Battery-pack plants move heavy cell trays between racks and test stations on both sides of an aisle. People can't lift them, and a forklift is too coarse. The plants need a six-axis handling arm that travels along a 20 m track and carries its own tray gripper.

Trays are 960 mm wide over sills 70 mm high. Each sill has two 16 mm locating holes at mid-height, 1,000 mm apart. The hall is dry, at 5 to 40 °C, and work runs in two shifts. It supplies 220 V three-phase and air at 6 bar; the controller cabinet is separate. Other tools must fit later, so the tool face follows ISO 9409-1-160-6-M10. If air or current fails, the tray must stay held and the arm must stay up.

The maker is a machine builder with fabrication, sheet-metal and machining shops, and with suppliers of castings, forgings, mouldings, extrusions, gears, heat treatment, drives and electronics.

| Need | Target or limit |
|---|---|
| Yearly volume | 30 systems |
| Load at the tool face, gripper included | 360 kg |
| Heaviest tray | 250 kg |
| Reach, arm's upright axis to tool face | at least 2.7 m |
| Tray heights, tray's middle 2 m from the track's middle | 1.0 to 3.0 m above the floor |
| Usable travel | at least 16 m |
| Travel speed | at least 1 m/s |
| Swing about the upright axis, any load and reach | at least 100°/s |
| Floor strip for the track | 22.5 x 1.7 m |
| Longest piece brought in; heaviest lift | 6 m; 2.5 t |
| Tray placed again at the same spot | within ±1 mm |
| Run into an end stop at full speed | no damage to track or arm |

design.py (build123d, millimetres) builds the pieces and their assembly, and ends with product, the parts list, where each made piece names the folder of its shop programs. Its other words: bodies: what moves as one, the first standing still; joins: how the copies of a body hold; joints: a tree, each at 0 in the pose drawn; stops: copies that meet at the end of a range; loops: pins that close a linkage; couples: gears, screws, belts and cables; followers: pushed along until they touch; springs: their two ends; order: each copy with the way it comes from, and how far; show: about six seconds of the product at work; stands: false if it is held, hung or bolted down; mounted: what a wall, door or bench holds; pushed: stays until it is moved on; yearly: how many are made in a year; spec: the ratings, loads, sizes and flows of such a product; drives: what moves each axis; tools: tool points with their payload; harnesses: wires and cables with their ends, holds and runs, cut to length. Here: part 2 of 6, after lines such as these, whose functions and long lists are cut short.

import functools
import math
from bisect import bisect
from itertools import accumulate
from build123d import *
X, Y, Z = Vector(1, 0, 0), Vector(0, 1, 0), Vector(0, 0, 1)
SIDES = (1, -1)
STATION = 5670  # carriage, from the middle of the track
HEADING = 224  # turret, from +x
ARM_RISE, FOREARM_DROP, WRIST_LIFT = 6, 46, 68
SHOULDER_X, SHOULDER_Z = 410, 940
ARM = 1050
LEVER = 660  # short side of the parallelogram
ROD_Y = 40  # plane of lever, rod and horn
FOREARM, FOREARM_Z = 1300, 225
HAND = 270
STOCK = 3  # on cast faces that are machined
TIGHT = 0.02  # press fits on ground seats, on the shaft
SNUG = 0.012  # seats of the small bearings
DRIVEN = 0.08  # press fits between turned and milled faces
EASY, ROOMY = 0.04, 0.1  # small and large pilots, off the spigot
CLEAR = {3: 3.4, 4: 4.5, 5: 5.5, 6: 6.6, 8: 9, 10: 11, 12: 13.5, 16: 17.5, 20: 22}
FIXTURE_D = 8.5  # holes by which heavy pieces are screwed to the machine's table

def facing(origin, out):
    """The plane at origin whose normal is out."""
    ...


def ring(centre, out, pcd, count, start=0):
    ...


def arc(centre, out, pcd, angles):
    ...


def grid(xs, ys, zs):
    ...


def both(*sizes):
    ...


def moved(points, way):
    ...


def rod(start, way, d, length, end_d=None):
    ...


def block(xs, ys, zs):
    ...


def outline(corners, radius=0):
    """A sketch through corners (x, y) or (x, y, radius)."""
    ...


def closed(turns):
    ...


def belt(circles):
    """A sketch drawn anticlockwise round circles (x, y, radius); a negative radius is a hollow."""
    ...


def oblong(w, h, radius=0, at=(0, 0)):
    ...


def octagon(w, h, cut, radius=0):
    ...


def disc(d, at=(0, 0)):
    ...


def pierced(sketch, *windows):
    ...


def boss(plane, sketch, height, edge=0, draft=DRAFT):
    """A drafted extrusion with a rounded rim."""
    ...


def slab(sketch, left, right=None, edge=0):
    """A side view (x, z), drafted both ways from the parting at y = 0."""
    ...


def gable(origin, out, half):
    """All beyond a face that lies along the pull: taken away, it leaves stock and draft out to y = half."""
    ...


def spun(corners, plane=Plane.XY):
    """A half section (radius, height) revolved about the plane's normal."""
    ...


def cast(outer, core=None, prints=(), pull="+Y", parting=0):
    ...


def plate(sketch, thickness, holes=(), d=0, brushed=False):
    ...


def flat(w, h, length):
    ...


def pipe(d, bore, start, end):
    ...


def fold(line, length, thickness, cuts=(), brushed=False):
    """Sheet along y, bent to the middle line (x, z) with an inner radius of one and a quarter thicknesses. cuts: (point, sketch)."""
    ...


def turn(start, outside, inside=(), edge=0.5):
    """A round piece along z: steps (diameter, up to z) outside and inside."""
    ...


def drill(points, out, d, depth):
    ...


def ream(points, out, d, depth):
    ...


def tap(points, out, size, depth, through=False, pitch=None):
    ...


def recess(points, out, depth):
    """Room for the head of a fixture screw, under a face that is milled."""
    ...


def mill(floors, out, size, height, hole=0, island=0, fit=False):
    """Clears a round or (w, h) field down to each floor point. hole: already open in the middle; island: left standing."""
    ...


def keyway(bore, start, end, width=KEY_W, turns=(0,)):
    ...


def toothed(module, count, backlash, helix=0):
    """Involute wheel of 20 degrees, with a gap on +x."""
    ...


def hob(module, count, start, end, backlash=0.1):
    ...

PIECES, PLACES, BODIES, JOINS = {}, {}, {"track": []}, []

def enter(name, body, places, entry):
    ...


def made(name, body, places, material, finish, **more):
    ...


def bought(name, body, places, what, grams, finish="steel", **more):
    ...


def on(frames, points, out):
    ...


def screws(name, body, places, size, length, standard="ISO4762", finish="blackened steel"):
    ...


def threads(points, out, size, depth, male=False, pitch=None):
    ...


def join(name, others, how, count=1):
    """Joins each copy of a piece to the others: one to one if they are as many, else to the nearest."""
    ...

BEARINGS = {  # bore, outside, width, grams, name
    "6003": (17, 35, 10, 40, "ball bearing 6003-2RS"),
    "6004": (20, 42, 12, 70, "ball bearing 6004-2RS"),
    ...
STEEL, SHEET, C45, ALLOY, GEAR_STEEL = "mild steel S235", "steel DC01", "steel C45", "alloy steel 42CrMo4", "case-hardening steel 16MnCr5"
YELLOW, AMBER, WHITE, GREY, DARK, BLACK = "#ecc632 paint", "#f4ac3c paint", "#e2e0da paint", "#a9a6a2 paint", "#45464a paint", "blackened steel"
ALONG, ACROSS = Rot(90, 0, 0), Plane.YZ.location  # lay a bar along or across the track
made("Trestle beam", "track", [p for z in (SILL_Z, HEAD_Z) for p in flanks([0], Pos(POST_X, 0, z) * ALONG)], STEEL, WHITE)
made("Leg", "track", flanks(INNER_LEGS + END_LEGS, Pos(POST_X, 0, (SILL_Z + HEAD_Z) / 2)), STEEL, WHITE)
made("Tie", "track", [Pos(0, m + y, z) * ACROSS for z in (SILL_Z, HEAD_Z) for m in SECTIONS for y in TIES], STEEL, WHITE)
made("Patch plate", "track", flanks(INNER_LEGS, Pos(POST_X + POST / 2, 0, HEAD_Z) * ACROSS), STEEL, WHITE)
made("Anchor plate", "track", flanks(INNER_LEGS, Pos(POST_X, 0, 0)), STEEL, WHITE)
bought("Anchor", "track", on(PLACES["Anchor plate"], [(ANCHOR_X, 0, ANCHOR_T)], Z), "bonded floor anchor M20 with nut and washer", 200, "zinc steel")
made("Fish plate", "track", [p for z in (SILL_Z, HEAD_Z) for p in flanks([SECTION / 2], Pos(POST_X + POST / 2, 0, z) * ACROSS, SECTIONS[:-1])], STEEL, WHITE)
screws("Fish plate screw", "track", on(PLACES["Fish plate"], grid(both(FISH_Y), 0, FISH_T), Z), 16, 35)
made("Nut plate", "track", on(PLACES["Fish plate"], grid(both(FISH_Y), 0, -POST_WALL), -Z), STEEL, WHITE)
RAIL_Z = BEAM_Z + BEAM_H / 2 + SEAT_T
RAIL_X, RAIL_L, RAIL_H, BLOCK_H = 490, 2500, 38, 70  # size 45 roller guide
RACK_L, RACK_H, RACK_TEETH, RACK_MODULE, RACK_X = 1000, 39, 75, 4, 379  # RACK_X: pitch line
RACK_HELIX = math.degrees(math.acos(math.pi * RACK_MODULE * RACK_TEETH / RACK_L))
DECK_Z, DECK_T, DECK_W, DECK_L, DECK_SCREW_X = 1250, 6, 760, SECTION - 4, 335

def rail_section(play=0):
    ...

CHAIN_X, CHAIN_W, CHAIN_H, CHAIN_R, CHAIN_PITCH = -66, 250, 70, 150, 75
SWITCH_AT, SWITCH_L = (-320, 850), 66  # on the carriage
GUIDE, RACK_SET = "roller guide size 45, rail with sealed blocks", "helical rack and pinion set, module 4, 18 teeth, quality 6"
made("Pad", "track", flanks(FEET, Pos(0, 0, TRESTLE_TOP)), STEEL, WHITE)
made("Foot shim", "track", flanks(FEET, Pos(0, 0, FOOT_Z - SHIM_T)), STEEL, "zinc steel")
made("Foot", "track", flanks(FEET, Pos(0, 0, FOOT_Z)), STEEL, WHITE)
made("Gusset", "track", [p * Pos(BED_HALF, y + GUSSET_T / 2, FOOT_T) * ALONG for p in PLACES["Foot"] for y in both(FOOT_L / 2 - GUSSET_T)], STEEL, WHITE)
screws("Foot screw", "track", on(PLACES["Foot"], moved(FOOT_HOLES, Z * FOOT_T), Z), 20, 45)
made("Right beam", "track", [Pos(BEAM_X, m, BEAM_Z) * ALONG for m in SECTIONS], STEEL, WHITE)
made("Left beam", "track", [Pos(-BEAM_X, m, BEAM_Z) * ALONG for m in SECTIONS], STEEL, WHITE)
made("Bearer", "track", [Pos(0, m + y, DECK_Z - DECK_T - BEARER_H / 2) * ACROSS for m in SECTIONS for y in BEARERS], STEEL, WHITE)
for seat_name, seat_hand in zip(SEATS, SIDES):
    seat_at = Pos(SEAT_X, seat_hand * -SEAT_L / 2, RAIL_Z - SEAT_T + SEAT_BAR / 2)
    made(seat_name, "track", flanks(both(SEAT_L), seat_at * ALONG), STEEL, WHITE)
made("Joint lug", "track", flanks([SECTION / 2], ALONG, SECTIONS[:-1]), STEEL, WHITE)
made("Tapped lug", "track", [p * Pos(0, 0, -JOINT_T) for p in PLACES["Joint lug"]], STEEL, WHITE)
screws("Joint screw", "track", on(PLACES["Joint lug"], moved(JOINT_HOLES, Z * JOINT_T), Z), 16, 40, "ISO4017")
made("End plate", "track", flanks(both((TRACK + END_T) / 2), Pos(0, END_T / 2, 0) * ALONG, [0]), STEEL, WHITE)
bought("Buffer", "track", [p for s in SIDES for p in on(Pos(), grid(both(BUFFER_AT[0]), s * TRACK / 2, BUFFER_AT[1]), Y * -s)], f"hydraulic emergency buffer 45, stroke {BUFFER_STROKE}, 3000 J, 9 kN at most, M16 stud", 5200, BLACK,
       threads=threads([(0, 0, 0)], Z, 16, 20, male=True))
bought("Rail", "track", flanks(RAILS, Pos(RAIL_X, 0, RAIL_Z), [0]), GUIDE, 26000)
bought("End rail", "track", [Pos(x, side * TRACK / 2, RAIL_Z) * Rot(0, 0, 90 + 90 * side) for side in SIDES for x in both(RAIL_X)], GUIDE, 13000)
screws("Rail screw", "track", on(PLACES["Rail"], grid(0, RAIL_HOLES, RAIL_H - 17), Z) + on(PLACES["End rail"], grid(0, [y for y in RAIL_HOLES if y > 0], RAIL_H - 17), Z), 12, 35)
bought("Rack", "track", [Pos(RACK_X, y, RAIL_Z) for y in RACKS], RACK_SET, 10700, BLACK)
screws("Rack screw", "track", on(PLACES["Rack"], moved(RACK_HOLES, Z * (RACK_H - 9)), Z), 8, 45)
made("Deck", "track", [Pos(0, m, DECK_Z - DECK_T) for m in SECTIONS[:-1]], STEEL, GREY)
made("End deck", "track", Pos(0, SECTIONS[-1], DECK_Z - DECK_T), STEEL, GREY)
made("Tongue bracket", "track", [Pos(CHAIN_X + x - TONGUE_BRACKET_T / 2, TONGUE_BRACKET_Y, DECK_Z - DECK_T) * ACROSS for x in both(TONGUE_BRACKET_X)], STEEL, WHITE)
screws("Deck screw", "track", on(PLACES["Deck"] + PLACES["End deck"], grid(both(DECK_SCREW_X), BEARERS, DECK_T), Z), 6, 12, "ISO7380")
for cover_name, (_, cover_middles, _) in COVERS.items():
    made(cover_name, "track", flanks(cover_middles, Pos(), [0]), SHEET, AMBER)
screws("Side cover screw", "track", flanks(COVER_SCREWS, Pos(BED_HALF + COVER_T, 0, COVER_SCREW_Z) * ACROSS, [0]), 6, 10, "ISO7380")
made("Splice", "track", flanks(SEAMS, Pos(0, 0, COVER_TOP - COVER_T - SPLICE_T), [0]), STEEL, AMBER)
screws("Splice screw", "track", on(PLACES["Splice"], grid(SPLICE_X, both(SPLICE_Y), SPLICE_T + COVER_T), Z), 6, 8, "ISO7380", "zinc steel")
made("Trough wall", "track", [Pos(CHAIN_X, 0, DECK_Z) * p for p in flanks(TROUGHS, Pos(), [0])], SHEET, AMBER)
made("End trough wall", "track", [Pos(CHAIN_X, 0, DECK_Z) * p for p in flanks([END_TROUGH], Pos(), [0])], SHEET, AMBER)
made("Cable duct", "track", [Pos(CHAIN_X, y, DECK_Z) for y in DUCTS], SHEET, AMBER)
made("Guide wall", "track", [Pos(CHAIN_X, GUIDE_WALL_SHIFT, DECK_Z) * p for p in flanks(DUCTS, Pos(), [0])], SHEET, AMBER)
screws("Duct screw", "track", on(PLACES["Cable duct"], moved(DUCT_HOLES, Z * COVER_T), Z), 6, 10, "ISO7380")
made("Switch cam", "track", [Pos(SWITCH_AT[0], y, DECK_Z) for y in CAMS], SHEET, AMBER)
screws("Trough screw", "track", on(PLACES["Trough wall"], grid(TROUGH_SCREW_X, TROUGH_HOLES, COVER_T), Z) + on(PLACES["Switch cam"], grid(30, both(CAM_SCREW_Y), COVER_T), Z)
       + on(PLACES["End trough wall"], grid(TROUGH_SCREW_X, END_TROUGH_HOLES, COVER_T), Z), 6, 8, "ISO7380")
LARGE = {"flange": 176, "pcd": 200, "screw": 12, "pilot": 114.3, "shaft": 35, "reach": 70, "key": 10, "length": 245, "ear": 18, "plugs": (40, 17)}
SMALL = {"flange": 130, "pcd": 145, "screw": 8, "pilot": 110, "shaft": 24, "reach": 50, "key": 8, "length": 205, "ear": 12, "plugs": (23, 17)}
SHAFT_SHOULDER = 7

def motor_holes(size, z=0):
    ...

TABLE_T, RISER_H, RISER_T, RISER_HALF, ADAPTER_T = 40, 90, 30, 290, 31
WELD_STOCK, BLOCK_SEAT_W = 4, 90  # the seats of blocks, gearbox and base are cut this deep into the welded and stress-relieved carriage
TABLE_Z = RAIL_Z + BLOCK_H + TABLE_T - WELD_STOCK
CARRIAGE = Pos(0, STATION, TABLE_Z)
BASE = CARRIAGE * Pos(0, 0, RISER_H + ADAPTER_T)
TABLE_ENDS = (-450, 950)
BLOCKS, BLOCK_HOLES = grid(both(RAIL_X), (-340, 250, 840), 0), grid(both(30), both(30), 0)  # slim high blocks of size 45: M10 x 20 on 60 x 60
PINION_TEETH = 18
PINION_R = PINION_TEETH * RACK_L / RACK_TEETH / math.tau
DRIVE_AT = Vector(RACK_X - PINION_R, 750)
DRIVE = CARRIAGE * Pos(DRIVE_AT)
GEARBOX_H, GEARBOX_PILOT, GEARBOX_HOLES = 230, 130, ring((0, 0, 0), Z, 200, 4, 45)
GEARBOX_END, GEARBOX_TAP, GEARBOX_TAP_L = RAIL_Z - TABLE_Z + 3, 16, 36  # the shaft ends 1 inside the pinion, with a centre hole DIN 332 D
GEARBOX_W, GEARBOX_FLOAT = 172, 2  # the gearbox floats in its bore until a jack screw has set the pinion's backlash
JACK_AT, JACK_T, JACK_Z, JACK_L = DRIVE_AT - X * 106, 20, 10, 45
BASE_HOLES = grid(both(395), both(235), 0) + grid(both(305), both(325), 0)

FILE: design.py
BASE_DOWELS = grid(both(415), 0, 0)
HOOD_X, HOOD_W, HOOD_Z = (195, 440), 300, (232, 592)
STAND_HOLES, HOOD_HOLES = grid(460, (-115, -40, 35), 0), grid(HOOD_X[1], both(125), (265, 560))
HOOD_GUSSET_T, HOOD_SIDE_HOLES = 5, [(365, 440), (265, 252)]
BRIDGE_Y, BRIDGE_LAP, BRIDGE_H = 1080, 70, DECK_Z + 2 * CHAIN_R - TABLE_Z
BRIDGE_HOLES, CHAIN_HOLES = grid(-178, both(0, 90), 0), grid(both(102), 0, 0)
PUMP_AT, PUMP_HOLES, TANK_HOLES = Vector(-405, 720), grid(0, both(72), 0), grid(both(42), both(55), 185)
OIL_PORT_X, EARTH_AT, BOX_EARTH_AT = 30, Vector(-21, 700), Vector(-135, 415, ADAPTER_T)
OIL_SEAL, FITTING_H = (14, 1.6), 4  # an O-ring seals each oil way on its block
OIL_HOLES, BRUSH_AT = [p - X * math.copysign(OIL_PORT_X, p.X) for p in BLOCKS], Vector(RACK_X, 600)
METERS, METER_HOLES, METER_H = grid(both(380), 470, 0), grid(both(36), 0, 0), 28  # metering valves for each side's blocks
CHAIN_LOWER, CHAIN_UPPER = 115, 22  # links in the two straight runs
CHAIN_BEND = STATION + BRIDGE_Y + BRIDGE_LAP + CHAIN_UPPER * CHAIN_PITCH
CHAIN_ENDS = [Vector(0, -CHAIN_LOWER * CHAIN_PITCH, -CHAIN_R), Vector(0, -CHAIN_UPPER * CHAIN_PITCH, CHAIN_R)]
BOX_W, BOX_H, BOX_Y = 390, 210, (386, 590)
BOX_HOLES = grid(both(BOX_W / 2 + 16), (BOX_Y[0] + 40, BOX_Y[1] - 40), 0)


def make_guide_block():
    with BuildPart() as runner:
        add([block(both(43), both(54), (8, BLOCK_H)), block(both(41), both(77), (9, BLOCK_H - 3))])
        extrude(Plane.XZ * rail_section(0.05), 80, both=True, mode=Mode.SUBTRACT)
        drill(moved(BLOCK_HOLES, Z * BLOCK_H), Z, 10, 20)
        drill(grid(both(OIL_PORT_X), 0, BLOCK_H), Z, 4, 10)
    return runner.part


def make_carriage_plate():
    (front, back), top = TABLE_ENDS, Z * TABLE_T
    tongue = [(CHAIN_X + 195, back, 30), (CHAIN_X + 195, BRIDGE_Y + 130), (CHAIN_X - 195, BRIDGE_Y + 130), (CHAIN_X - 195, back, 30)]
    spots = [b + p + top for b in BLOCKS for p in BLOCK_HOLES]
    with BuildPart() as table:
        plate(pierced(outline([(-542, front), (542, front), (542, back), *tongue, (-542, back)], 10), oblong(440, 440, 60)), TABLE_T, [DRIVE_AT], GEARBOX_PILOT - 10)
        drill(grid(both(420), (-400, 120, 560), TABLE_T), Z, FIXTURE_D, TABLE_T)
        mill(grid(both(RAIL_X + 10), (front + back) / 2, WELD_STOCK), -Z, (BLOCK_SEAT_W + 20, back - front + 24), WELD_STOCK)
        mill(moved(OIL_HOLES, Z * (WELD_STOCK + OIL_SEAL[1])), -Z, *OIL_SEAL)
        mill([DRIVE_AT + top - Z * WELD_STOCK], Z, (GEARBOX_W + 8, GEARBOX_W + 8), WELD_STOCK)
        mill([DRIVE_AT - Z * 0.5], Z, GEARBOX_PILOT + GEARBOX_FLOAT, TABLE_T - WELD_STOCK + 0.5, hole=GEARBOX_PILOT - 10)
        mill(moved(spots, Z * -13), Z, 18, 13)
        drill(spots, Z, CLEAR[10], TABLE_T)
        drill(moved(OIL_HOLES, top), Z, 5, TABLE_T)
        tap(moved(OIL_HOLES, top), Z, 6, 10)
        tap(moved(GEARBOX_HOLES, DRIVE_AT + top), Z, 12, TABLE_T, through=True)
        tap([Vector(*SWITCH_AT) + top], Z, 12, TABLE_T, through=True, pitch=1)  # IEC 60947-5-2
        tap([BRUSH_AT + top], Z, 16, TABLE_T, through=True, pitch=1.5)
        tap([m + p + top for m in METERS for p in METER_HOLES], Z, 6, 16)
        tap(moved(STAND_HOLES, Y * DRIVE_AT.Y + top) + moved(BRIDGE_HOLES, Vector(CHAIN_X, BRIDGE_Y) + top) + moved(PUMP_HOLES, PUMP_AT + top) + [EARTH_AT + top], Z, 8, 16)
        tap(studs("Carriage plate"), Z, 8, 16)
    return table.part


def make_riser_bar():
    with BuildPart() as bar:
        flat(RISER_T, RISER_H, 2 * RISER_HALF - RISER_T)
        drill(grid(RISER_T / 2, -15, both(75)), X, 22, RISER_T)
    return bar.part


def make_adapter_plate():
    top, fixture = Z * ADAPTER_T, grid(both(350), both(280), ADAPTER_T + WELD_STOCK)
    side = [(380, -400), (470, -310), (470, 310), (380, 400), (235, 400, 30), (235, BOX_Y[1])]
    with BuildPart() as adapter:
        plate(outline(side + [(-c[0], *c[1:]) for c in side[::-1]], 10), ADAPTER_T)
        recess(fixture, Z, WELD_STOCK + 6)
        drill(fixture, Z, FIXTURE_D, ADAPTER_T + WELD_STOCK)
        mill([(0, (BOX_Y[1] - 400) / 2, ADAPTER_T)], Z, (960, BOX_Y[1] + 420), WELD_STOCK)
        tap(moved(BASE_HOLES, top), Z, 20, ADAPTER_T, through=True)
        ream(moved(BASE_DOWELS, top), Z, 16, 20)
        tap(moved(BOX_HOLES, top), Z, 6, 14)
        tap(studs("Adapter plate") + [BOX_EARTH_AT], Z, 8, 14)
    return adapter.part


def make_track_gearbox():
    with BuildPart() as box:
        turn(-30, [(GEARBOX_PILOT - EASY, 0), (140, 150), (112, GEARBOX_H - 25)], [(60.1, 29.9), (112, 120), (70, 170.1), (50.1, GEARBOX_H - 25)])
        extrude(Plane.XY.offset(-WELD_STOCK) * pierced(octagon(GEARBOX_W, GEARBOX_W, 12), disc(120)), 15 + WELD_STOCK, dir=Z)
        extrude(Plane.XY.offset(GEARBOX_H - 25) * pierced(octagon(136, 136, 10), disc(60)), 25, dir=Z)
        drill([(0, 0, GEARBOX_H)], Z, SMALL["pilot"], 6)
        drill(moved(GEARBOX_HOLES, Z * 15), Z, CLEAR[12], 15 + WELD_STOCK)
        drill(motor_holes(SMALL, GEARBOX_H), Z, 8, 18)
    return box.part


def make_track_gearbox_output():
    with BuildPart() as output:
        turn(GEARBOX_END, [(40 + TIGHT, RAIL_Z - TABLE_Z + 42), (60, 30), (110, 119.9)])
        add(block((0, 23), both(5.99), (RAIL_Z - TABLE_Z + 5, RAIL_Z - TABLE_Z + 38)))
        drill([Z * GEARBOX_END], -Z, GEARBOX_TAP, GEARBOX_TAP_L)
    return output.part


def make_track_gearbox_input():
    with BuildPart() as sun:
        turn(120.5, [(68, 170), (50, GEARBOX_H - 7)])
        drill([(0, 0, GEARBOX_H)], Z, SMALL["shaft"], SMALL["reach"] + 2)
        keyway(SMALL["shaft"], GEARBOX_H - SMALL["reach"], GEARBOX_H, SMALL["key"])
    return sun.part


def make_track_pinion():
    twist = math.degrees(math.tan(math.radians(RACK_HELIX)) / PINION_R)  # a millimetre
    with BuildPart() as pinion:
        add(Solid.extrude_linear_with_rotation(toothed(RACK_MODULE, PINION_TEETH, 0.4, RACK_HELIX).rotate(Axis.Z, (2 - RACK_H / 2) * twist), (0, 0, 0), (0, 0, 40), 40 * twist))
        drill([(0, 0, 40)], Z, 40, 40)
        keyway(40, 0, 40, 12)
    return pinion.part


def make_jack_block():
    with BuildPart() as jack:
        plate(oblong(50, 24, 2, (0, 12)), JACK_T)
        tap([Y * JACK_Z], -Z, 10, JACK_T, through=True)
    return jack.part


def make_hood_stand():
    x = HOOD_X[1] - 3
    with BuildPart() as stand:
        fold([(x, HOOD_Z[1] - 6), (x, 3), (475, 3)], HOOD_W - 12, 6, brushed=True)
        drill(STAND_HOLES, -Z, CLEAR[8], 6)
        drill([OIL_HOLES[-1] - Y * DRIVE_AT.Y], -Z, 15, 6)  # round an oil fitting
        tap(HOOD_HOLES, X, 6, 6, through=True)
    return stand.part


def make_hood_gusset():
    (high_x, high), (low_x, low) = HOOD_SIDE_HOLES
    with BuildPart() as gusset:
        plate(outline([(HOOD_X[1], low - 15), (HOOD_X[1], high + 15), (high_x - 10, high + 15, 10), (low_x - 26, low - 15, 10)]), HOOD_GUSSET_T)
        tap([(*p, HOOD_GUSSET_T) for p in HOOD_SIDE_HOLES], Z, 6, HOOD_GUSSET_T, through=True)
    return gusset.part


def make_hood():
    (near, far), half = HOOD_X, HOOD_W / 2
    vents = [((near, y, 0), oblong(226, 18, 8)) for y in both(26, 78, 130)]
    holes = [((x, z - sum(HOOD_Z) / 2, y), disc(CLEAR[6])) for x, z in HOOD_SIDE_HOLES for y in both(half)]
    with BuildPart() as hood:
        fold([(far, -half), (near, -half), (near, half), (far, half)], HOOD_Z[1] - HOOD_Z[0], 2, vents + holes, brushed=True)
    return hood.part


def make_hood_back():
    with BuildPart() as back:
        plate(oblong(HOOD_W + 2, HOOD_Z[1] - HOOD_Z[0], at=(0, sum(HOOD_Z) / 2)), 2, [(p.Y, p.Z) for p in HOOD_HOLES], CLEAR[6], brushed=True)
    return back.part


def make_hood_top():
    with BuildPart() as top:
        plate(oblong(HOOD_X[1] - HOOD_X[0] + 2, HOOD_W + 2, 4.5, (sum(HOOD_X) / 2, 0)), 2, brushed=True)
    return top.part


def make_chain_bridge():
    window = (-155, 0, 88), oblong(90, 130, 30)
    with BuildPart() as bridge:
        fold([(-194, 3), (-155, 3), (-155, BRIDGE_H - 3), (120, BRIDGE_H - 3)], 240, 6, [window], brushed=True)
        drill(BRIDGE_HOLES, -Z, CLEAR[8], 6)
        tap(moved(CHAIN_HOLES, Vector(0, BRIDGE_LAP - 50, BRIDGE_H)), Z, 6, 6, through=True)
    return bridge.part


def chain_run(band, links, end):
    """The energy chain as two lengths of one width, one in the trough and one that glides on it with the carriage"""
    floor, inside = 6 - CHAIN_H / 2, CHAIN_W / 2 - 9
    pivots = [place * rod(X * side * CHAIN_W / 2, X * side, CHAIN_H - 3, 3) for place in links for side in SIDES]
    rungs = [place * block(both(inside), both(12), (z - 3, z + 3)) for place in links for z in both(30)]
    bracket = (block(both(inside), (-68, -20), (floor - 6, floor)) + block(both(CHAIN_HOLES[1].X - 9), (-60, -40), (floor, 26))).cut(
        *(rod(p + Vector(0, -50, floor), -Z, CLEAR[6], 6) for p in CHAIN_HOLES), *(rod((x, -40, 0), -Y, d, 20) for x, d in CHAIN_LANES.values()))
    left, right = (Solid.extrude(Plane.YZ.offset(side * inside) * band, X * side * 9) for side in SIDES)
    with BuildPart() as chain:
        add(left.fuse(right, *pivots, *rungs, Pos(end) * bracket, glue=True), clean=False)
    return chain.part


def chain_bend(radius, *heights):
    return [Vector(math.sqrt(radius**2 - z**2), z) for z in heights]


def make_resting_chain():
    end, big, small = CHAIN_ENDS[0], CHAIN_R + CHAIN_H / 2, CHAIN_R - CHAIN_H / 2
    links = [Pos(end + Y * k * CHAIN_PITCH) for k in range(CHAIN_LOWER + 1)]
    return chain_run(closed([chain_bend(big, -big, -CHAIN_R, -small), [Vector(end.Y - 70, -small)], [Vector(end.Y - 70, -big)]]), links, end)


def make_travelling_chain():
    end, big, small = CHAIN_ENDS[1], CHAIN_R + CHAIN_H / 2, CHAIN_R - CHAIN_H / 2
    links = [Rot(30 * k, 0, 0) * Pos(0, 0, -CHAIN_R) for k in range(2, 7)] + [Pos(end + Y * k * CHAIN_PITCH) for k in range(CHAIN_UPPER)]
    return chain_run(closed([chain_bend(big, 0.5 - small, 0, big), [Vector(end.Y - 70, big)], [Vector(end.Y - 70, small)], chain_bend(small, small, 0, 0.5 - small)]), links, end)


def make_oil_tank():
    with BuildPart() as tank:
        extrude(oblong(110, 170, 8), 6, dir=Z)
        extrude(oblong(124, 120, 14), 185, dir=Z)
        drill(PUMP_HOLES, -Z, CLEAR[8], 6)
        drill(TANK_HOLES, Z, 4, 12)
    return tank.part


def make_oil_pump():
    with BuildPart() as pump:
        extrude(Plane.XY.offset(185) * oblong(136, 128, 8), 14, dir=Z)
        extrude(Plane.XY.offset(199) * oblong(124, 100, 8), 118, dir=Z)
        add([block((-65, -50), both(36), (228, 288)), rod((0, -45, 250), -Y, 52, 17)])
        add([*(rod(p, -X, 12, 3) for p in grid(-64, both(20), (244, 272))), *(rod(p, Y, 18, 8) for p in ((8, 49, 262), (26, 49, 217)))])  # keys, fuse and blank gland
        drill(TANK_HOLES, -Z, CLEAR[4], 14)
    return pump.part


def make_oil_meter():
    with BuildPart() as meter:
        extrude(oblong(90, 30, 3), METER_H, dir=Z)
        drill(METER_HOLES, -Z, CLEAR[6], METER_H)
    return meter.part


def make_oil_fitting():
    with BuildPart() as fitting:
        with BuildSketch():
            RegularPolygon(5, 6, major_radius=False)
        extrude(amount=FITTING_H)
        add(rod((0, 0, 0), -Z, 6, 8))
        drill([Z * FITTING_H], Z, 2.5, FITTING_H + 8)
    return fitting.part


def make_oil_seal():
    with BuildPart() as seal:
        Torus(OIL_SEAL[0] / 2 - 1, 1)
    return seal.part


def make_oil_brush():
    with BuildPart() as brush:  # wipes the oil onto the rack's teeth
        turn(RAIL_Z + RACK_H + 0.5 - TABLE_Z, [(13, -TABLE_T), (16, 0), (22, 10)])
    return brush.part


def make_overtravel_switch():
    with BuildPart() as switch:
        turn(-SWITCH_L, [(12, 0), (19, 5), (12, 20)])
    return switch.part


def make_earth_stud():
    with BuildPart() as stud:
        turn(-10, [(8, 0), (16, 6), (8, 18)], edge=0)
        with BuildSketch(Plane.XY.offset(8.5)):
            RegularPolygon(6.5, 6, major_radius=False)
        extrude(amount=6.5)
    return stud.part


def dowel(d, length):
    with BuildPart() as pin:
        turn(0, [(d, length)])
    return pin.part


def diamond_pin(d, shank, head, land):
    """Pressed in by its round shank. The head bears on two lands along y, and leaves its hole 0.1 of room each way along x."""
    half = [(land / 2, -d / 2), (0.35 * d, 0), (land / 2, d / 2)]
    with BuildPart() as pin:
        turn(0, [(d + SNUG, shank), (d - EASY, shank + head)])
        extrude(Plane.XY.offset(shank) * pierced(disc(2 * d), outline(half + [(-x, -y) for x, y in half])), head, dir=Z, mode=Mode.SUBTRACT)
    return pin.part


def make_base_dowel():
    return dowel(16, 40)


CHAIN_LANES = {"service": (-84, 11), "power": (-53, 45), "wrist": (-14, 28), "signal": (10, 12), "air": (30, 16), "earth": (50, 9), "track": (72, 19)}  # place across the chain, bundle
TRACK_MOTOR = "AC servo motor 220 V 2.5 kW, 12 Nm at 15 A, 4500 rpm at most, with 24 V brake and absolute encoder, sockets toward the shaft"
OILER = "central lubricator 24 V 30 W with 2 l tank"
TRACK_GEARBOX = "planetary gearbox size 140, 12:1, low backlash"
bought("Guide block", "carriage", [Pos(p.X, STATION + p.Y, RAIL_Z) for p in BLOCKS], GUIDE, 3200, threads=threads(moved(BLOCK_HOLES, Z * BLOCK_H), Z, 10, 20))
made("Carriage plate", "carriage", CARRIAGE * Pos(0, 0, -TABLE_T), STEEL, WHITE)
screws("Block screw", "carriage", on(CARRIAGE, [b + p - Z * 13 for b in BLOCKS for p in BLOCK_HOLES], Z), 10, 40)
made("Riser bar", "carriage", [CARRIAGE * Rot(0, 0, 90 * k) * Pos(RISER_HALF - RISER_T / 2, RISER_T / 2, RISER_H / 2) * ALONG for k in range(4)], STEEL, WHITE)
made("Adapter plate", "carriage", CARRIAGE * Pos(0, 0, RISER_H), STEEL, WHITE)
join("Riser bar", "Carriage plate, Adapter plate", "weld", 2)
bought("Track gearbox", "carriage", DRIVE, TRACK_GEARBOX, 10000, "black paint", threads=threads(motor_holes(SMALL, GEARBOX_H), Z, 8, 18))
bought("Track gearbox output", "track pinion", DRIVE, TRACK_GEARBOX, 5000, threads=threads([Z * GEARBOX_END], -Z, GEARBOX_TAP, GEARBOX_TAP_L))
bought("Track gearbox input", "track rotor", DRIVE, TRACK_GEARBOX, 1200)
bought("Track pinion", "track pinion", DRIVE * Pos(0, 0, RAIL_Z - TABLE_Z + 2), RACK_SET, 1000)
bought("Track pinion washer", "track pinion", on(PLACES["Track pinion"], [(0, 0, 0)], -Z), "washer ISO 7094, 16", 87)  # takes the thrust of the helical teeth
screws("Track pinion screw", "track pinion", on(PLACES["Track pinion washer"], [Z * 5], Z), GEARBOX_TAP, 35)
screws("Gearbox screw", "carriage", on(DRIVE, moved(GEARBOX_HOLES, Z * 15), Z), 12, 40)
made("Jack block", "carriage", CARRIAGE * Pos(JACK_AT - X * JACK_T / 2) * ACROSS, STEEL, WHITE)
screws("Jack screw", "carriage", on(DRIVE, [(-GEARBOX_W / 2 - JACK_L, 0, JACK_Z)], -X), 10, JACK_L, "ISO4026")
enter("Jack nut", "carriage", on(PLACES["Jack block"], [Y * JACK_Z], -Z), {"bought": "ISO4035 M10"})
join("Jack block", "Carriage plate", "weld")
bought("Track stator", "carriage", DRIVE * Pos(0, 0, GEARBOX_H) * Rot(0, 0, -90), TRACK_MOTOR, 11500, "black paint")
bought("Track rotor", "track rotor", DRIVE * Pos(0, 0, GEARBOX_H), TRACK_MOTOR, 3500)
screws("Track motor screw", "carriage", on(PLACES["Track stator"], motor_holes(SMALL, SMALL["ear"]), Z), 8, 25)
join("Track pinion", "Track gearbox output", "press")
join("Track rotor", "Track gearbox input", "press")  # keyed, and gripped by the gearbox's clamping hub
HOOD = CARRIAGE * Pos(0, DRIVE_AT.Y)
made("Hood stand", "carriage", HOOD, STEEL, YELLOW)
made("Hood gusset", "carriage", [HOOD * Pos(0, y + HOOD_GUSSET_T / 2) * ALONG for y in both((HOOD_W - HOOD_GUSSET_T) / 2 - 1)], STEEL, YELLOW)
made("Hood", "carriage", HOOD * Pos(0, 0, sum(HOOD_Z) / 2) * ALONG, SHEET, YELLOW)
made("Hood top", "carriage", HOOD * Pos(0, 0, HOOD_Z[1]), SHEET, YELLOW)
made("Hood back", "carriage", HOOD * Pos(HOOD_X[1], 0, 0) * ACROSS, SHEET, YELLOW)
join("Hood top", "Hood", "weld")
join("Hood back", "Hood", "weld")
join("Hood gusset", "Hood stand", "weld")
screws("Hood screw", "carriage", on(HOOD, moved(HOOD_HOLES, X * 2), X) + [p for x, z in HOOD_SIDE_HOLES for side in SIDES for p in on(HOOD, [(x, side * (HOOD_W / 2 + 1), z)], Y * side)], 6, 8, "ISO7380")
made("Chain bridge", "carriage", CARRIAGE * Pos(CHAIN_X, BRIDGE_Y), STEEL, AMBER)
bought("Oil tank", "carriage", CARRIAGE * Pos(PUMP_AT), OILER, 2300, "#5c4c34 plastic", material="PC", threads=threads(TANK_HOLES, Z, 4, 12))

bought("Oil pump", "carriage", PLACES["Oil tank"], OILER, 2200, YELLOW, material="aluminium")
screws("Pump screw", "carriage", on(PLACES["Oil tank"], moved(TANK_HOLES, Z * 14), Z), 4, 25)
bought("Oil meter", "carriage", on(CARRIAGE, METERS, Z), "oil distributor with four metering pistons", 220, "brass", material="brass")
screws("Meter screw", "carriage", on(PLACES["Oil meter"], moved(METER_HOLES, Z * METER_H), Z), 6, 40)
bought("Oil fitting", "carriage", on(CARRIAGE, OIL_HOLES, Z), "straight push-in fitting M6 for 4 mm hose, with sealing ring", 4, "brass", material="brass", threads=threads([(0, 0, 0)], Z, 6, 8, male=True))
enter("Oil seal", "carriage", on(CARRIAGE, moved(OIL_HOLES, Z * (WELD_STOCK + OIL_SEAL[1] / 2 - TABLE_T)), Z), {"bought": "ORING 10x2", "material": "rubber NBR"})
bought("Oil brush", "carriage", CARRIAGE * Pos(BRUSH_AT), "oiling brush with M16x1.5 holder", 70, "brass", material="brass", threads=threads([(0, 0, 0)], Z, 16, TABLE_T, male=True, pitch=1.5))
screws("Carriage screw", "carriage", on(CARRIAGE * Pos(0, 0, 6), moved(STAND_HOLES, Y * DRIVE_AT.Y) + moved(BRIDGE_HOLES, Vector(CHAIN_X, BRIDGE_Y)) + moved(PUMP_HOLES, PUMP_AT), Z), 8, 16)
bought("Overtravel switch", "carriage", CARRIAGE * Pos(*SWITCH_AT), "inductive safety switch M12x1, 24 V, two channels, range 8 mm, with lock nut", 60,
       threads=threads([(0, 0, 0)], Z, 12, SWITCH_L, male=True, pitch=1))
CHAIN = Pos(CHAIN_X, CHAIN_BEND, DECK_Z + CHAIN_H / 2 + CHAIN_R)
ENERGY_CHAIN = "energy chain 250 x 70, R 150, 10.8 m, with end brackets and strain reliefs"
bought("Resting chain", "track", CHAIN, ENERGY_CHAIN, 28000, "black plastic", material="PA6-GF30")
bought("Travelling chain", "carriage", CHAIN, ENERGY_CHAIN, 7500, "black plastic", material="PA6-GF30")
screws("Chain screw", ["track", "carriage"], on(CHAIN, [p + end + Vector(0, -50, 6 - CHAIN_H / 2) for end in CHAIN_ENDS for p in CHAIN_HOLES], Z), 6, 12)

# ======== Frames of the arm: x forward, y to its left
TURRET = BASE * Rot(0, 0, HEADING)
SHOULDER = TURRET * Pos(SHOULDER_X, 0, SHOULDER_Z)
LOWER = SHOULDER * Rot(0, -ARM_RISE, 0)
CRANK = SHOULDER * Pos(0, ROD_Y, 0) * Rot(0, FOREARM_DROP, 0)
LINK = CRANK * Pos(-LEVER, 0, 0) * Rot(0, -FOREARM_DROP - ARM_RISE, 0)
ELBOW = LOWER * Pos(ARM, 0, 0)
UPPER = ELBOW * Rot(0, ARM_RISE + FOREARM_DROP, 0)
WRIST = UPPER * Pos(FOREARM, 0, FOREARM_Z)
KNUCKLE = WRIST * Rot(0, -WRIST_LIFT, 0)
TOOL = KNUCKLE * Pos(HAND, 0, 0)


def outboard(frame, y, sides=SIDES):
    """Left and right of a frame: z points outward, y up."""
    return [frame * Plane(Y * side * y, X * -side, Y * side).location for side in sides]


def axial(frame, x, way=1):
    """On a frame's x axis: z points along it, x up."""
    return frame * Plane(X * x, Z, X * way).location


def half_tooth(count):
    return Rot(0, 0, 180 / count)


# ---- Cable clamps on M8 studs: piece, foot in its frame, out of the face, along the cable
CLAMP_H = 45
CHEEK_Y, CHEEK_IN, RING_Y, RING_IN, RING_D = 268, 250, 270, 238, 500
CHEEK_HOLE, LID_D, EYE_CAP_H = (265, 625), 232, 18
STAY, REAR_STAY = [(528, 640), (566, 679), (785, 905)], [(118, 800), (84, 836), (-15, 940)]  # two screws and a clamp; the front one stays under the balancer with J2 in its stop
CLAMPS = {
    "base": ("Adapter plate-1", (0, 300, ADAPTER_T), Z, Y),
    "turret": ("Turret-1", (150, 112, 590), Z, X),
    "arm root": ("Lower arm-1", (225, 150, -20), -Y, X),
    "arm side": ("Lower arm-1", (800, -168, 45), -Y, X),
    "elbow": ("Forearm-1", (-70, -204, 300), -Y, Vector(-1, 0, 0.4)),
    "cheek": ("Rear stay-1", (*REAR_STAY[2], 10), Z, Vector(0.6, -0.8, 0)),
    "belly": ("Turret-1", (390, -CHEEK_Y, 650), -Y, X),
    "pivot": ("Eye cap-4", (0, 34, EYE_CAP_H), Z, Vector(0.5, 0.87, 0)),
    "balancer": ("Balancer lid-2", (0, LID_D / 2, 8), Y, Z),
    "stay": ("Cable stay-1", (*STAY[2], 10), Z, Y),
    "hand": ("Truss-2", (52, 95, 0), -Z, X),
    **{f"jaw {n + 1}": (f"Frame tube-{2 - n}", (0, 40, -420), Y, Z) for n in (0, 1)},
    **{f"rung {n + 1}": ("Rung-1", (0, 40, -side * 290), Y, Vector(1, 0, side)) for n, side in enumerate(SIDES)},
    **{f"oil {n + 1}": ("Carriage plate-1", (x, 0, TABLE_T), Z, Y) for n, x in enumerate(both(400))},
    "oil main": ("Carriage plate-1", (0, 620, TABLE_T), Z, X),
}


def studs(piece, out=None):
    return [foot for copy, foot, way, _ in CLAMPS.values() if copy.startswith(piece + "-") and out in (None, way)]


# ======== J1: base, hollow cycloidal reducer, turret
BASE_W, BASE_L, BASE_FOOT, BASE_TOP, BASE_DECK = 880, 740, 33, 225, 200
TURRET_Z, TURRET_DECK, DRUM_D, TURRET_WALL, TURRET_FLOOR = 320, 560, 660, 10, 336
SWIVEL_D, SWIVEL_PILOT, PIPE_D = 490, 320, 100
PIPE_SEAT, PIPE_FLANGE_T, PIPE_BOSS, GEAR_ROOM_TOP = 375, 7, 400, 377  # seat and bore are milled in one set-up with the pilot of the reducer
PIPE_HOLES = ring((0, 0, PIPE_SEAT), Z, 113, 4, 45)
CARRIER_HOLES, CASE_PCD = ring((0, 0, BASE_DECK), Z, 300, 12, 15), 450
SWIVEL_MODULE, SWIVEL_TEETH, SWIVEL_RATIO = 3, (24, 96), 37
SWIVEL_MOTOR_AT = Vector(-0.6, -0.8) * (SWIVEL_MODULE * sum(SWIVEL_TEETH) / 2)
SWIVEL_BEARING = math.degrees(math.atan2(SWIVEL_MOTOR_AT.Y, SWIVEL_MOTOR_AT.X))
CASE_HOLES = ring((0, 0, TURRET_Z), Z, CASE_PCD, 16, SWIVEL_BEARING + 180 / 16)
WHEEL_Z, WHEEL_T, WHEEL_BORE = TURRET_Z + 16, 25, 120
WHEEL_HOLES = ring((0, 0, WHEEL_Z), Z, 148, 6)
CAN_W, CAN_CUT, CAN_L, CAN_HOLES = 210, 42, 315, grid(both(98), both(98), 0)  # motor covers
RING_ANGLES = [117 + 18 * k for k in range(18)]
BARREL_D, STOP_LUG, TURRET_DRAINS = 385, Vector(299, 0, 264), [(-195, 190), *grid(235, both(150), 0), *grid(180, both(212), 0)]
BASE_DOWEL_D, EYEBOLT_D, EYEBOLT_L = 16, 24, 36
EYEBOLTS = grid(both(402), -62, 58)  # lashing eyes of 1800 kg each; whatever has a turret on it is slung from that turret's four pads
SKIRT_OUT = X.rotate(Axis.Y, -35).rotate(Axis.Z, 25)
SKIRT_PLUGS = [(Vector(side * x, y, z), Vector(side * SKIRT_OUT.X, SKIRT_OUT.Y, SKIRT_OUT.Z)) for side in SIDES for x, y, z in ((290, 142, 160), (346, 182, 64))]
ZERO_AT, ZERO_SIZE = Vector(0, 1 - SWIVEL_D / 2, 294), (36, 30)  # J1's zero mark
# J1's grease goes in at the foot of the reducer, rises through the gears and the pinion's open bearing, and leaves by the plug in the drum
SWIVEL_OUT = SWIVEL_MOTOR_AT.normalized()
SWIVEL_INLET, DRUM_PLUG = SWIVEL_OUT * SWIVEL_D / 2 + Z * 256, SWIVEL_OUT * 340 + Z * 420
SWIVEL_PORT = Vector(20, 125, GEAR_ROOM_TOP + 12)  # lets the air out of the gear room
SLING_X, SLING_Y, SLING_Z = (126, 459), 292, 575  # the turret's four pads
RATING_AT, RATING_SIZE = Vector(305, -282, 497), (176, 92)
PINION_BORE, PINION_SEAT, PINION_BEARING_W = BEARINGS["6011"][:3]
PINION_BEARING_Z = 376  # the long J1 pinion runs in a bearing just above its teeth
OVERRUN = 2  # degrees from the controller's limit to the mechanical stop
LUG_HALF, DOG_W, DOG_T, DOG_ROD_D, DOG_AT = 50, 60, 12, 20, Vector(0, 308, 232)  # J1 turns more than once, so its stop slides
DOG_TRAVEL, DOG_POST, DOG_FLOOR, DOG_TOP = 147, 66, 210, 306
# Lug, crush tube and post lie in one line. The tube bears the drive's 40 kN, and folds at 95 kN over 75 mm: 7 kJ, against the loaded arm's 6.2. It is renewed after a hit.
CRUSH_D, CRUSH_WALL, CRUSH_L, CRUSH_Z = 45, 3, 106, 280
DOG_ROOM = DOG_TRAVEL + CRUSH_L / 2 + DOG_T
RISES, DROPS, FOLD_LIMITS = (0, 151), (130, -20), (140, 30)  # lower arm above level, forearm below level, forearm against lower arm
PEG_R, PEG_ANGLE, PEG_D, PEG_SLEEVE_D, EAR_W = 246, 234, 50, 76, 44  # J2's stop: ears on the arm's hub meet a sleeved peg in each cheek
PEG_AT, LEVER_BUMPER = (X * PEG_R).rotate(Axis.Y, -PEG_ANGLE), Vector(-100, ROD_Y, TURRET_DECK)


def make_base():
    skirt = Solid.make_loft([(Pos(0, 0, z) * oblong(w, l, r)).outer_wire() for z, w, l, r in ((20, 790, 690, 250), (205, 580, 570, 280))])
    room = Solid.make_loft([(Pos(0, 0, z) * oblong(w, l, r)).outer_wire() for z, w, l, r in ((-40, 757, 667, 240), (30, 752, 662, 240), (186, 574, 559, 267))], ruled=True)
    room += rod((0, 0, 185), Z, 510, BASE_DECK - STOCK - 185, 450)
    rib = outline([(250, 20), (500, 20), (425, 165, 25), (250, 195)])
    corner = math.degrees(math.atan2(280, 350))
    ribs = [Rot(0, 0, a) * Solid.extrude(Plane.XZ.offset(-16) * rib, Y * -32) for a in (corner, -corner, 180 + corner, 180 - corner)]
    blades = [Rot(0, 0, a) * boss(Plane.XY, oblong(1100, 20), 220) for a in both(corner)]
    posts = [boss(Plane.XY.offset(DOG_FLOOR - 1), oblong(DOG_POST, DOG_W + 4, 6, (x, DOG_AT.Y)), DOG_TOP - DOG_FLOOR + 1, 3) for x in both(DOG_ROOM + DOG_POST / 2)]
    buttress = boss(Plane.XY.offset(4), oblong(2 * (DOG_ROOM + DOG_POST + 8), DOG_W + 22, 12, (0, DOG_AT.Y)), DOG_FLOOR - 4, 2)
    outer = boss(Plane.XY.offset(4), octagon(BASE_W, BASE_L, 105, 25), BASE_FOOT - 4, 5).fuse(
        skirt, boss(Plane.XY.offset(180), disc(520), BASE_TOP + STOCK - 180, 4), *(r & blades[k % 2 == 0] for k, r in enumerate(ribs)), buttress, *posts,
        boss(Plane.XY.offset(4), oblong(334, 206, 10, (0, 269)), DOG_FLOOR - 4, 3), *(boss(Plane.XY.offset(20), oblong(100, 68, 30, (p.X * 0.95, p.Y)), p.Z - 20, 3) for p in EYEBOLTS))
    soles = grid(both(350), both(280), 0)
    feet = [boss(facing(p + Z * 6, -Z), disc(190), 6 + STOCK) & Solid.extrude(Pos(0, 0, -10) * octagon(BASE_W - 8, BASE_L - 8, 103, 22), Z * 20) for p in soles]
    prints = [boss(Plane.XY.offset(-50), oblong(960, 900), 54), rod((0, 0, 150), Z, 112, 120), boss(Plane.XY.offset(-30), oblong(298, 260, 20, (0, 300)), 222, 15)]
    core = prints[0].cut(*feet).fuse(room, *prints[1:], boss(Plane.XY.offset(-30), oblong(2 * (DOG_ROOM + DOG_POST - 5), DOG_W - 4, 20, (0, DOG_AT.Y)), 216, 12))
    with BuildPart() as base:
        cast(outer.fuse(*feet), core, prints, "+Z", -50)
        drill(grid(both(412), both(150), BASE_FOOT), Z, FIXTURE_D, BASE_FOOT)
        mill(soles, -Z, (204, 204), STOCK)
        mill([(0, 0, BASE_DECK)], -Z, 344, STOCK, island=256)
        mill([(0, 0, BASE_TOP)], Z, 364, 2 * STOCK, hole=104)
        mill([(0, 0, BASE_TOP - 6)], Z, 220, 6, hole=104, fit=True)
        mill([(0, 0, BASE_TOP - 18)], Z, 125, 12, hole=104, fit=True)
        drill(moved(BASE_HOLES, Z * BASE_FOOT), Z, CLEAR[20], BASE_FOOT)
        ream(moved(BASE_DOWELS, Z * BASE_FOOT), Z, BASE_DOWEL_D, BASE_FOOT)
        drill(CARRIER_HOLES, -Z, CLEAR[16], BASE_TOP - BASE_DECK)
        tap(EYEBOLTS, Z, EYEBOLT_D, EYEBOLTS[0].Z - 4, through=True)
        for mouth, out in SKIRT_PLUGS:
            tap([mouth + out], out, 10, 16, through=True)
        for side in SIDES:
            ream([DOG_AT + X * side * (DOG_ROOM + DOG_POST + 2)], X * side, DOG_ROD_D, DOG_POST + 4)
    return base.part


def make_stop_dog():
    low = DOG_FLOOR + 1.5
    with BuildPart() as dog:  # one on each end of the crush tube; the turret's lug pushes them along their rod until one meets a post
        plate(pierced(oblong(DOG_W, DOG_TOP - low, 3, (0, (DOG_TOP + low) / 2)), disc(DOG_ROD_D + 1, (0, DOG_AT.Z)), disc(12, (0, CRUSH_Z))), DOG_T)
    return dog.part


def make_crush_tube():
    with BuildPart() as tube_:
        pipe(CRUSH_D, CRUSH_D - 2 * CRUSH_WALL, *both(CRUSH_L / 2))
    return tube_.part


def make_stop_rod():
    with BuildPart() as bar:  # its large end is pressed into one post
        turn(-DOG_ROOM - DOG_POST, [(DOG_ROD_D - ROOMY, DOG_ROOM + 4), (DOG_ROD_D + DRIVEN, DOG_ROOM + DOG_POST)], edge=0)
    return bar.part


BUMPERS = {"Lever bumper": (50, 50, 10), "Elbow bumper": (50, 20, 10), "Frame bumper": (70, 20, 8)}  # diameter, height, stud
BUMPER_STUD = 16


def make_bumper(name):
    d, height, stud = BUMPERS[name]
    with BuildPart() as bumper:
        add(spun([(0, -BUMPER_STUD), (stud / 2, -BUMPER_STUD), (stud / 2, 0), (d / 2, 0), (d / 2, height, 5), (d / 5, height), (d / 5, height - 3), (0, height - 3)]))
    return bumper.part


def bumpers(name, body, places):
    d, height, stud = BUMPERS[name]
    bought(name, body, places, f"polyurethane bumper {d} x {height} with M{stud} stud", 90, "black rubber", material="rubber PU", threads=threads([(0, 0, 0)], Z, stud, BUMPER_STUD, male=True))


def make_eyebolt():
    with BuildPart() as bolt:  # DIN 580
        add(spun([(0, -EYEBOLT_L), (EYEBOLT_D / 2, -EYEBOLT_L), (EYEBOLT_D / 2, 0), (25, 0), (25, 7), (14, 19), (0, 19)]))
        with Locations(Plane((0, 0, 46), Y, X)):
            Torus(35, 10)
    return bolt.part


def make_grease_nipple():
    with BuildPart() as nipple:  # DIN 71412 A
        add(spun([(0, -5.5), (3, -5.5), (3, 3), (2, 5), (3.25, 7), (2, 10), (0, 10)]))
        with BuildSketch():
            RegularPolygon(3.5, 6, major_radius=False)
        extrude(amount=3)
    return nipple.part


def make_swivel_carrier():
    with BuildPart() as carrier:
        turn(BASE_TOP - 5, [(220 - ROOMY, BASE_TOP), (360, 250), (390, 295), (360, 310)], [(128.1, 260), (146.1, 290), (128.1, 310)], 0)
        drill(moved(CARRIER_HOLES, Z * (BASE_TOP - BASE_DECK)), -Z, 16, 30)
    return carrier.part


def make_swivel_case():
    with BuildPart() as case:
        turn(BASE_TOP + 6, [(SWIVEL_D, TURRET_Z), (SWIVEL_PILOT - ROOMY, TURRET_Z + 5)], [(360.1, 249.95), (390.1, 295.05), (360.1, 311), (180, TURRET_Z + 5)])
        drill(CASE_HOLES, Z, CLEAR[16], 90)
        drill(moved(CASE_HOLES, Z * -66), Z, 26, 24)
        drill([SWIVEL_INLET], SWIVEL_OUT, 6, 52)
        extrude(facing(ZERO_AT, -Y) * oblong(2 * ZERO_SIZE[0], ZERO_SIZE[1] + 2), 2, dir=-Y, mode=Mode.SUBTRACT)
    return case.part


def make_swivel_input():
    with BuildPart() as sleeve:
        turn(245, [(128, 260.05), (146, 289.95), (128, WHEEL_Z - 16), (170, WHEEL_Z), (WHEEL_BORE - EASY, WHEEL_Z + 8)], [(PIPE_D + 4, WHEEL_Z + 8)], 0)
        drill(WHEEL_HOLES, Z, 10, 16)
    return sleeve.part


def make_centre_gear():
    with BuildPart() as gear:
        turn(WHEEL_Z, [(SWIVEL_MODULE * (SWIVEL_TEETH[1] + 2), WHEEL_Z + WHEEL_T)], [(WHEEL_BORE, WHEEL_Z + WHEEL_T)])
        drill(WHEEL_HOLES, -Z, CLEAR[10], WHEEL_T)
        hob(SWIVEL_MODULE, SWIVEL_TEETH[1], WHEEL_Z, WHEEL_Z + WHEEL_T)
    return gear.part


def motor_pinion(size, module, count, start, end, neck=None):
    """Keyed on a motor's shaft and drawn against its shoulder, with its teeth from start to end before the flange."""
    d, reach = size["shaft"], size["reach"]
    with BuildPart() as pinion:
        turn(SHAFT_SHOULDER, [*(neck or [(d + 19, start)]), (module * (count + 2), end)], [(d, reach + 1), (d + 10, end)])
        keyway(d, SHAFT_SHOULDER, end, size["key"])
        hob(module, count, start, end)
    return pinion.part


def make_swivel_pinion():
    shoulder, start = TURRET_DECK - PINION_BEARING_Z, TURRET_DECK - WHEEL_Z - WHEEL_T - 2
    neck = [(PINION_BORE - 2, shoulder - PINION_BEARING_W - 1), (PINION_BORE + TIGHT, shoulder), (PINION_BORE + 7, start)]
    return motor_pinion(LARGE, SWIVEL_MODULE, SWIVEL_TEETH[0], start, TURRET_DECK - WHEEL_Z + 2, neck)


def make_cable_pipe():
    with BuildPart() as tube_:  # hardened where the seal runs, and ground in line with its spigot
        turn(BASE_DECK + 5, [(PIPE_D - EASY, PIPE_SEAT - PIPE_FLANGE_T), (126, PIPE_SEAT), (PIPE_D - EASY, PIPE_BOSS + 2)], [(PIPE_D - 10, PIPE_BOSS + 2)], 1)
        drill(PIPE_HOLES, Z, CLEAR[4], PIPE_FLANGE_T)
    return tube_.part


def lip_seal(bore, outside, width):
    a, b = bore / 2, outside / 2
    with BuildPart() as seal:  # DIN 3760
        add(spun([(b, 0), (b, width), (a + 2, width), (a - 0.2, 2), (a + 1.5, 0.5), (a + 4, width - 2), (b - 2, width - 2), (b - 2, 0)]))
    return seal.part


def make_pipe_seal():
    return lip_seal(PIPE_D, 125, 12)


def drum(wall, levels):
    """The turret's foot: round below, squarer at its deck."""
    shapes = {"round": (DRUM_D, DRUM_D, DRUM_D / 2 - 5, 0), "square": (570, 530, 70, 48)}
    wires = [(Pos(0, 0, z) * oblong(w - 2 * wall, l - 2 * wall, r - wall, (x, 0))).outer_wire() for z, (w, l, r, x) in zip(levels, map(shapes.get, ("round", "round", "square")))]
    return Solid.make_loft(wires, ruled=True)

def make_turret():
    axis, hub, motor = (SHOULDER_X, SHOULDER_Z), Vector(SHOULDER_X, 0, SHOULDER_Z), SWIVEL_MOTOR_AT + Z * TURRET_DECK
    cheek = belt([(70, 390, 40), (310, 530, 190), (*axis, 282), (150, 860, 105), (68, 640, 40)])
    pads = [oblong(92, 46, 10, (x, SLING_Z)) for x in SLING_X]
    lands = [slab(oblong(150, 30, 10, (SHOULDER_X, SHOULDER_Z + 268)), CHEEK_Y - 8, edge=4),  # it rests on these for milling
             slab(oblong(90, 88, 14, (0, 362)), DRUM_D / 2 + 1)]
    ribs = [slab(oblong(94, 102, 8, (103, 571)), 278, edge=3), slab(belt([(275, 570, 9), (372, 612, 9)]), 275, edge=3)]
    outer = drum(0, (295, 405, 585)).cut(gable((0, 0, TURRET_Z), -Z, 330), gable((0, 0, TURRET_DECK), Z, 265)).fuse(
        *lands, *ribs, slab(cheek, CHEEK_Y, edge=14), slab(disc(RING_D + 22, axis), RING_Y + STOCK), *(slab(p, SLING_Y, edge=3) for p in pads),
        slab(oblong(330, 30, 10, (292, 566)), 282, edge=3), slab(oblong(*RATING_SIZE, 12, (RATING_AT.X, RATING_AT.Z)), -RATING_AT.Y),
        slab(oblong(62, 80, 8, (STOP_LUG.X, STOP_LUG.Z + 36)), LUG_HALF, edge=4), rod(DRUM_PLUG, -SWIVEL_OUT, 24, 18, 54))
    gap = slab(outline([(-10, 590), (270, 590), (300, 566), (780, 566), (780, 1290), (-10, 1290)], 12), CHEEK_IN)
    gap = gap.cut(*(rod(hub + Y * RING_IN * side, Y * side, RING_D - 14, 30, RING_D + 20) for side in SIDES))
    gap = gap.cut(*(rod(hub + PEG_AT + Y * LUG_IN * side, Y * side, PEG_D, 110) for side in SIDES))
    ceiling = outline([(-400, 300), (700, 300), (700, 556), (295, 556), (265, 580), (45, 580), (45, 553), (-400, 553)])
    room = drum(TURRET_WALL, (TURRET_FLOOR, 403, 583)).fuse(slab(belt([(90, 386, 34), (310, 530, 179), (540, 634, 18), (80, 620, 34)]), CHEEK_Y - 11, edge=10))
    room &= Solid.extrude(Plane.XZ.offset(400) * ceiling, Y * 800)
    room = room.cut(rod((0, 0, 300), Z, SWIVEL_PILOT + 14, SWIVEL_PORT.Z - 300), spun([(208, 300), (275, 300), (275, TURRET_FLOOR - 2), (250, 348), (208, 348)]),
                    Solid.extrude(Plane.XY.offset(540) * oblong(CAN_W + 8, CAN_W + 8, 12, tuple(SWIVEL_MOTOR_AT)), Z * 20), rod(LEVER_BUMPER, -Z, 70, 20),
                    *(rod(p + motor, -Z, 32, 32) for p in motor_holes(LARGE, 0))).cut(rod(SWIVEL_MOTOR_AT + Z * 300, Z, 116, 300))
    room = room.cut(rod(Z * PIPE_BOSS, -Z, 130, 20), rod(DRUM_PLUG, -SWIVEL_OUT, 28, 130))
    windows = [slab(oblong(150, 130, 20, (35, 585)), 170, 20, 10), rod((380, 0, 470), X, 84, 220), rod((0, 0, 270), Z, PIPE_D - 10, 150)]
    well = [(0, TURRET_Z - 0.3), (41, TURRET_Z - 0.3), (41, 394), (48, 401), (48, TURRET_DECK + 0.3), (0, TURRET_DECK + 0.3)]
    gears = [rod((0, 0, 270), Z, SWIVEL_PILOT - 10, GEAR_ROOM_TOP - 270).cut(rod(Z * (PIPE_SEAT - STOCK), Z, 132, 10)), Pos(SWIVEL_MOTOR_AT) * spun(well)]
    bores = [rod((CHEEK_HOLE[0], -300, CHEEK_HOLE[1]), Y, 66, 600), rod(hub - Y * 300, Y, BARREL_D - 10, 600)]
    core = room.fuse(gap, *windows, *gears, *bores)
    with BuildPart() as turret:
        cast(outer, core, [gap, *windows[:2], gears[0], *bores])
        for side in SIDES:
            drill(grid(110, side * CHEEK_Y, (690, 880)) + grid((180, 480), side * CHEEK_Y, 625), Y * side, FIXTURE_D, CHEEK_Y - CHEEK_IN)
        drill(moved(TURRET_DRAINS, Z * 595), Z, FIXTURE_D, 62)
        drill(moved(TURRET_DRAINS, Z * 305), -Z, FIXTURE_D, 68)
        mill([(0, 0, TURRET_Z)], -Z, SWIVEL_D + 6, 10, hole=SWIVEL_PILOT - 20)
        mill([STOP_LUG], -Z, (84, 120), 4)
        mill([(0, 0, TURRET_Z + 8)], -Z, SWIVEL_PILOT, 8, hole=SWIVEL_PILOT - 14, fit=True)
        mill([Z * PIPE_SEAT], -Z, 138, STOCK, hole=PIPE_D - 14)
        mill([Z * (PIPE_BOSS + 1)], -Z, PIPE_D, PIPE_BOSS + 1 - PIPE_SEAT, hole=PIPE_D - 14, fit=True)
        mill([SWIVEL_MOTOR_AT + Z * 400], -Z, PINION_SEAT, 400 - TURRET_Z, hole=78, fit=True)
        mill([LEVER_BUMPER], Z, 56, 9)
        mill([motor], Z, (CAN_W + 20, CAN_W + 20), 9)
        mill(studs("Turret", Z), Z, 30, 9)
        motor_seat(motor, Z, LARGE, 92)
        tap(moved(CAN_HOLES, motor), Z, 6, 12)
        tap(studs("Turret", Z), Z, 8, 12, through=True)
        tap([LEVER_BUMPER], Z, 10, 20, through=True)
        tap(CASE_HOLES, -Z, 16, 28, through=True)
        tap(PIPE_HOLES, -Z, 4, 8)
        tap([SWIVEL_PORT], Z, 12, SWIVEL_PORT.Z - GEAR_ROOM_TOP, through=True)
        drill([DRUM_PLUG], SWIVEL_OUT, 10.2, 114)
        tap([DRUM_PLUG], SWIVEL_OUT, 12, 14)
        for side in SIDES:
            mill([hub + Y * RING_Y * side], Y * side, RING_D + 16, STOCK, hole=BARREL_D - 20)
            mill([hub + Y * (RING_IN - 1) * side], Y * side, BARREL_D, RING_Y - RING_IN + 1, hole=BARREL_D - 14, fit=True)
            tap(arc(hub + Y * RING_Y * side, Y * side, CASE_PCD, [-side * a for a in RING_ANGLES]), Y * side, 16, RING_Y - RING_IN, through=True)
            tap([(x + d, SLING_Y * side, SLING_Z) for x in SLING_X for d in both(22)], Y * side, 16, 22)  # for the four brackets by which turret and arm are slung
        tap(studs("Turret", -Y) + [(x, -CHEEK_Y, z) for x, z in STAY[:2] + REAR_STAY[:2]], -Y, 8, CHEEK_Y - CHEEK_IN, through=True)
    return turret.part


def make_peg_sleeve():
    with BuildPart() as sleeve:
        turn(LUG_IN, [(PEG_SLEEVE_D, LUG_IN + 50)], [(PEG_D, LUG_IN + 50)], 1)
    return sleeve.part


def make_rating_plate():
    with BuildPart() as label:
        plate(oblong(RATING_SIZE[0] - 14, RATING_SIZE[1] - 14, 6), 1)
    return label.part


def make_zero_plate():
    a, b = ZERO_SIZE[0] / 2, ZERO_SIZE[1] / 2
    with BuildPart() as mark:
        plate(outline([(a, -b, 2), (a, b, 2), (-a, b, 2), (-a, -b, 2), (-2, -b), (0, 8 - b), (2, -b)]), 1)
    return mark.part


def motor_seat(centre, out, size, hole, start=45):
    """Pilot bore, O-ring seat and four threads for a servo motor."""
    mill([centre - out * 7], out, size["pilot"], 7, hole=hole, fit=True)
    mill([centre - out * 2.4], out, round(size["pilot"]) + 8, 2.4, hole=size["pilot"] - 2)
    tap(ring(centre, out, size["pcd"], 4, start), out, size["screw"], 1.5 * size["screw"] + 3)


def make_o_ring(size):
    with BuildPart() as seal:
        Torus(round(size["pilot"]) / 2 + 1.5, 1.5)
    return seal.part


def make_motor_cover():
    a, b = CAN_W / 2, CAN_W / 2 - CAN_CUT
    side = [(b, a), (a, b), (a, -b), (b, -a)]
    with BuildPart() as cover:
        fold([(-x, z) for x, z in side] + side[::-1], CAN_L, 2, brushed=True)
    return cover.part


def make_motor_cover_lid():
    with BuildPart() as lid:
        plate(octagon(CAN_W + 2, CAN_W + 2, CAN_CUT + 0.6, 4.5), 2)
    return lid.part


def make_motor_cover_flange():
    a, b = CAN_W / 2 - 4, CAN_W / 2 - CAN_CUT
    side = [(a + 11, a + 11, 12), (a + 11, -a - 11, 12), (b, -a - 11), (b, -a - 2), (a, -b - 2), (a, b + 2), (b + 2, a)]
    with BuildPart() as flange:
        plate(outline(side + [(-c[0], *c[1:]) for c in side[::-1]]), 3, CAN_HOLES, CLEAR[6])
    return flange.part
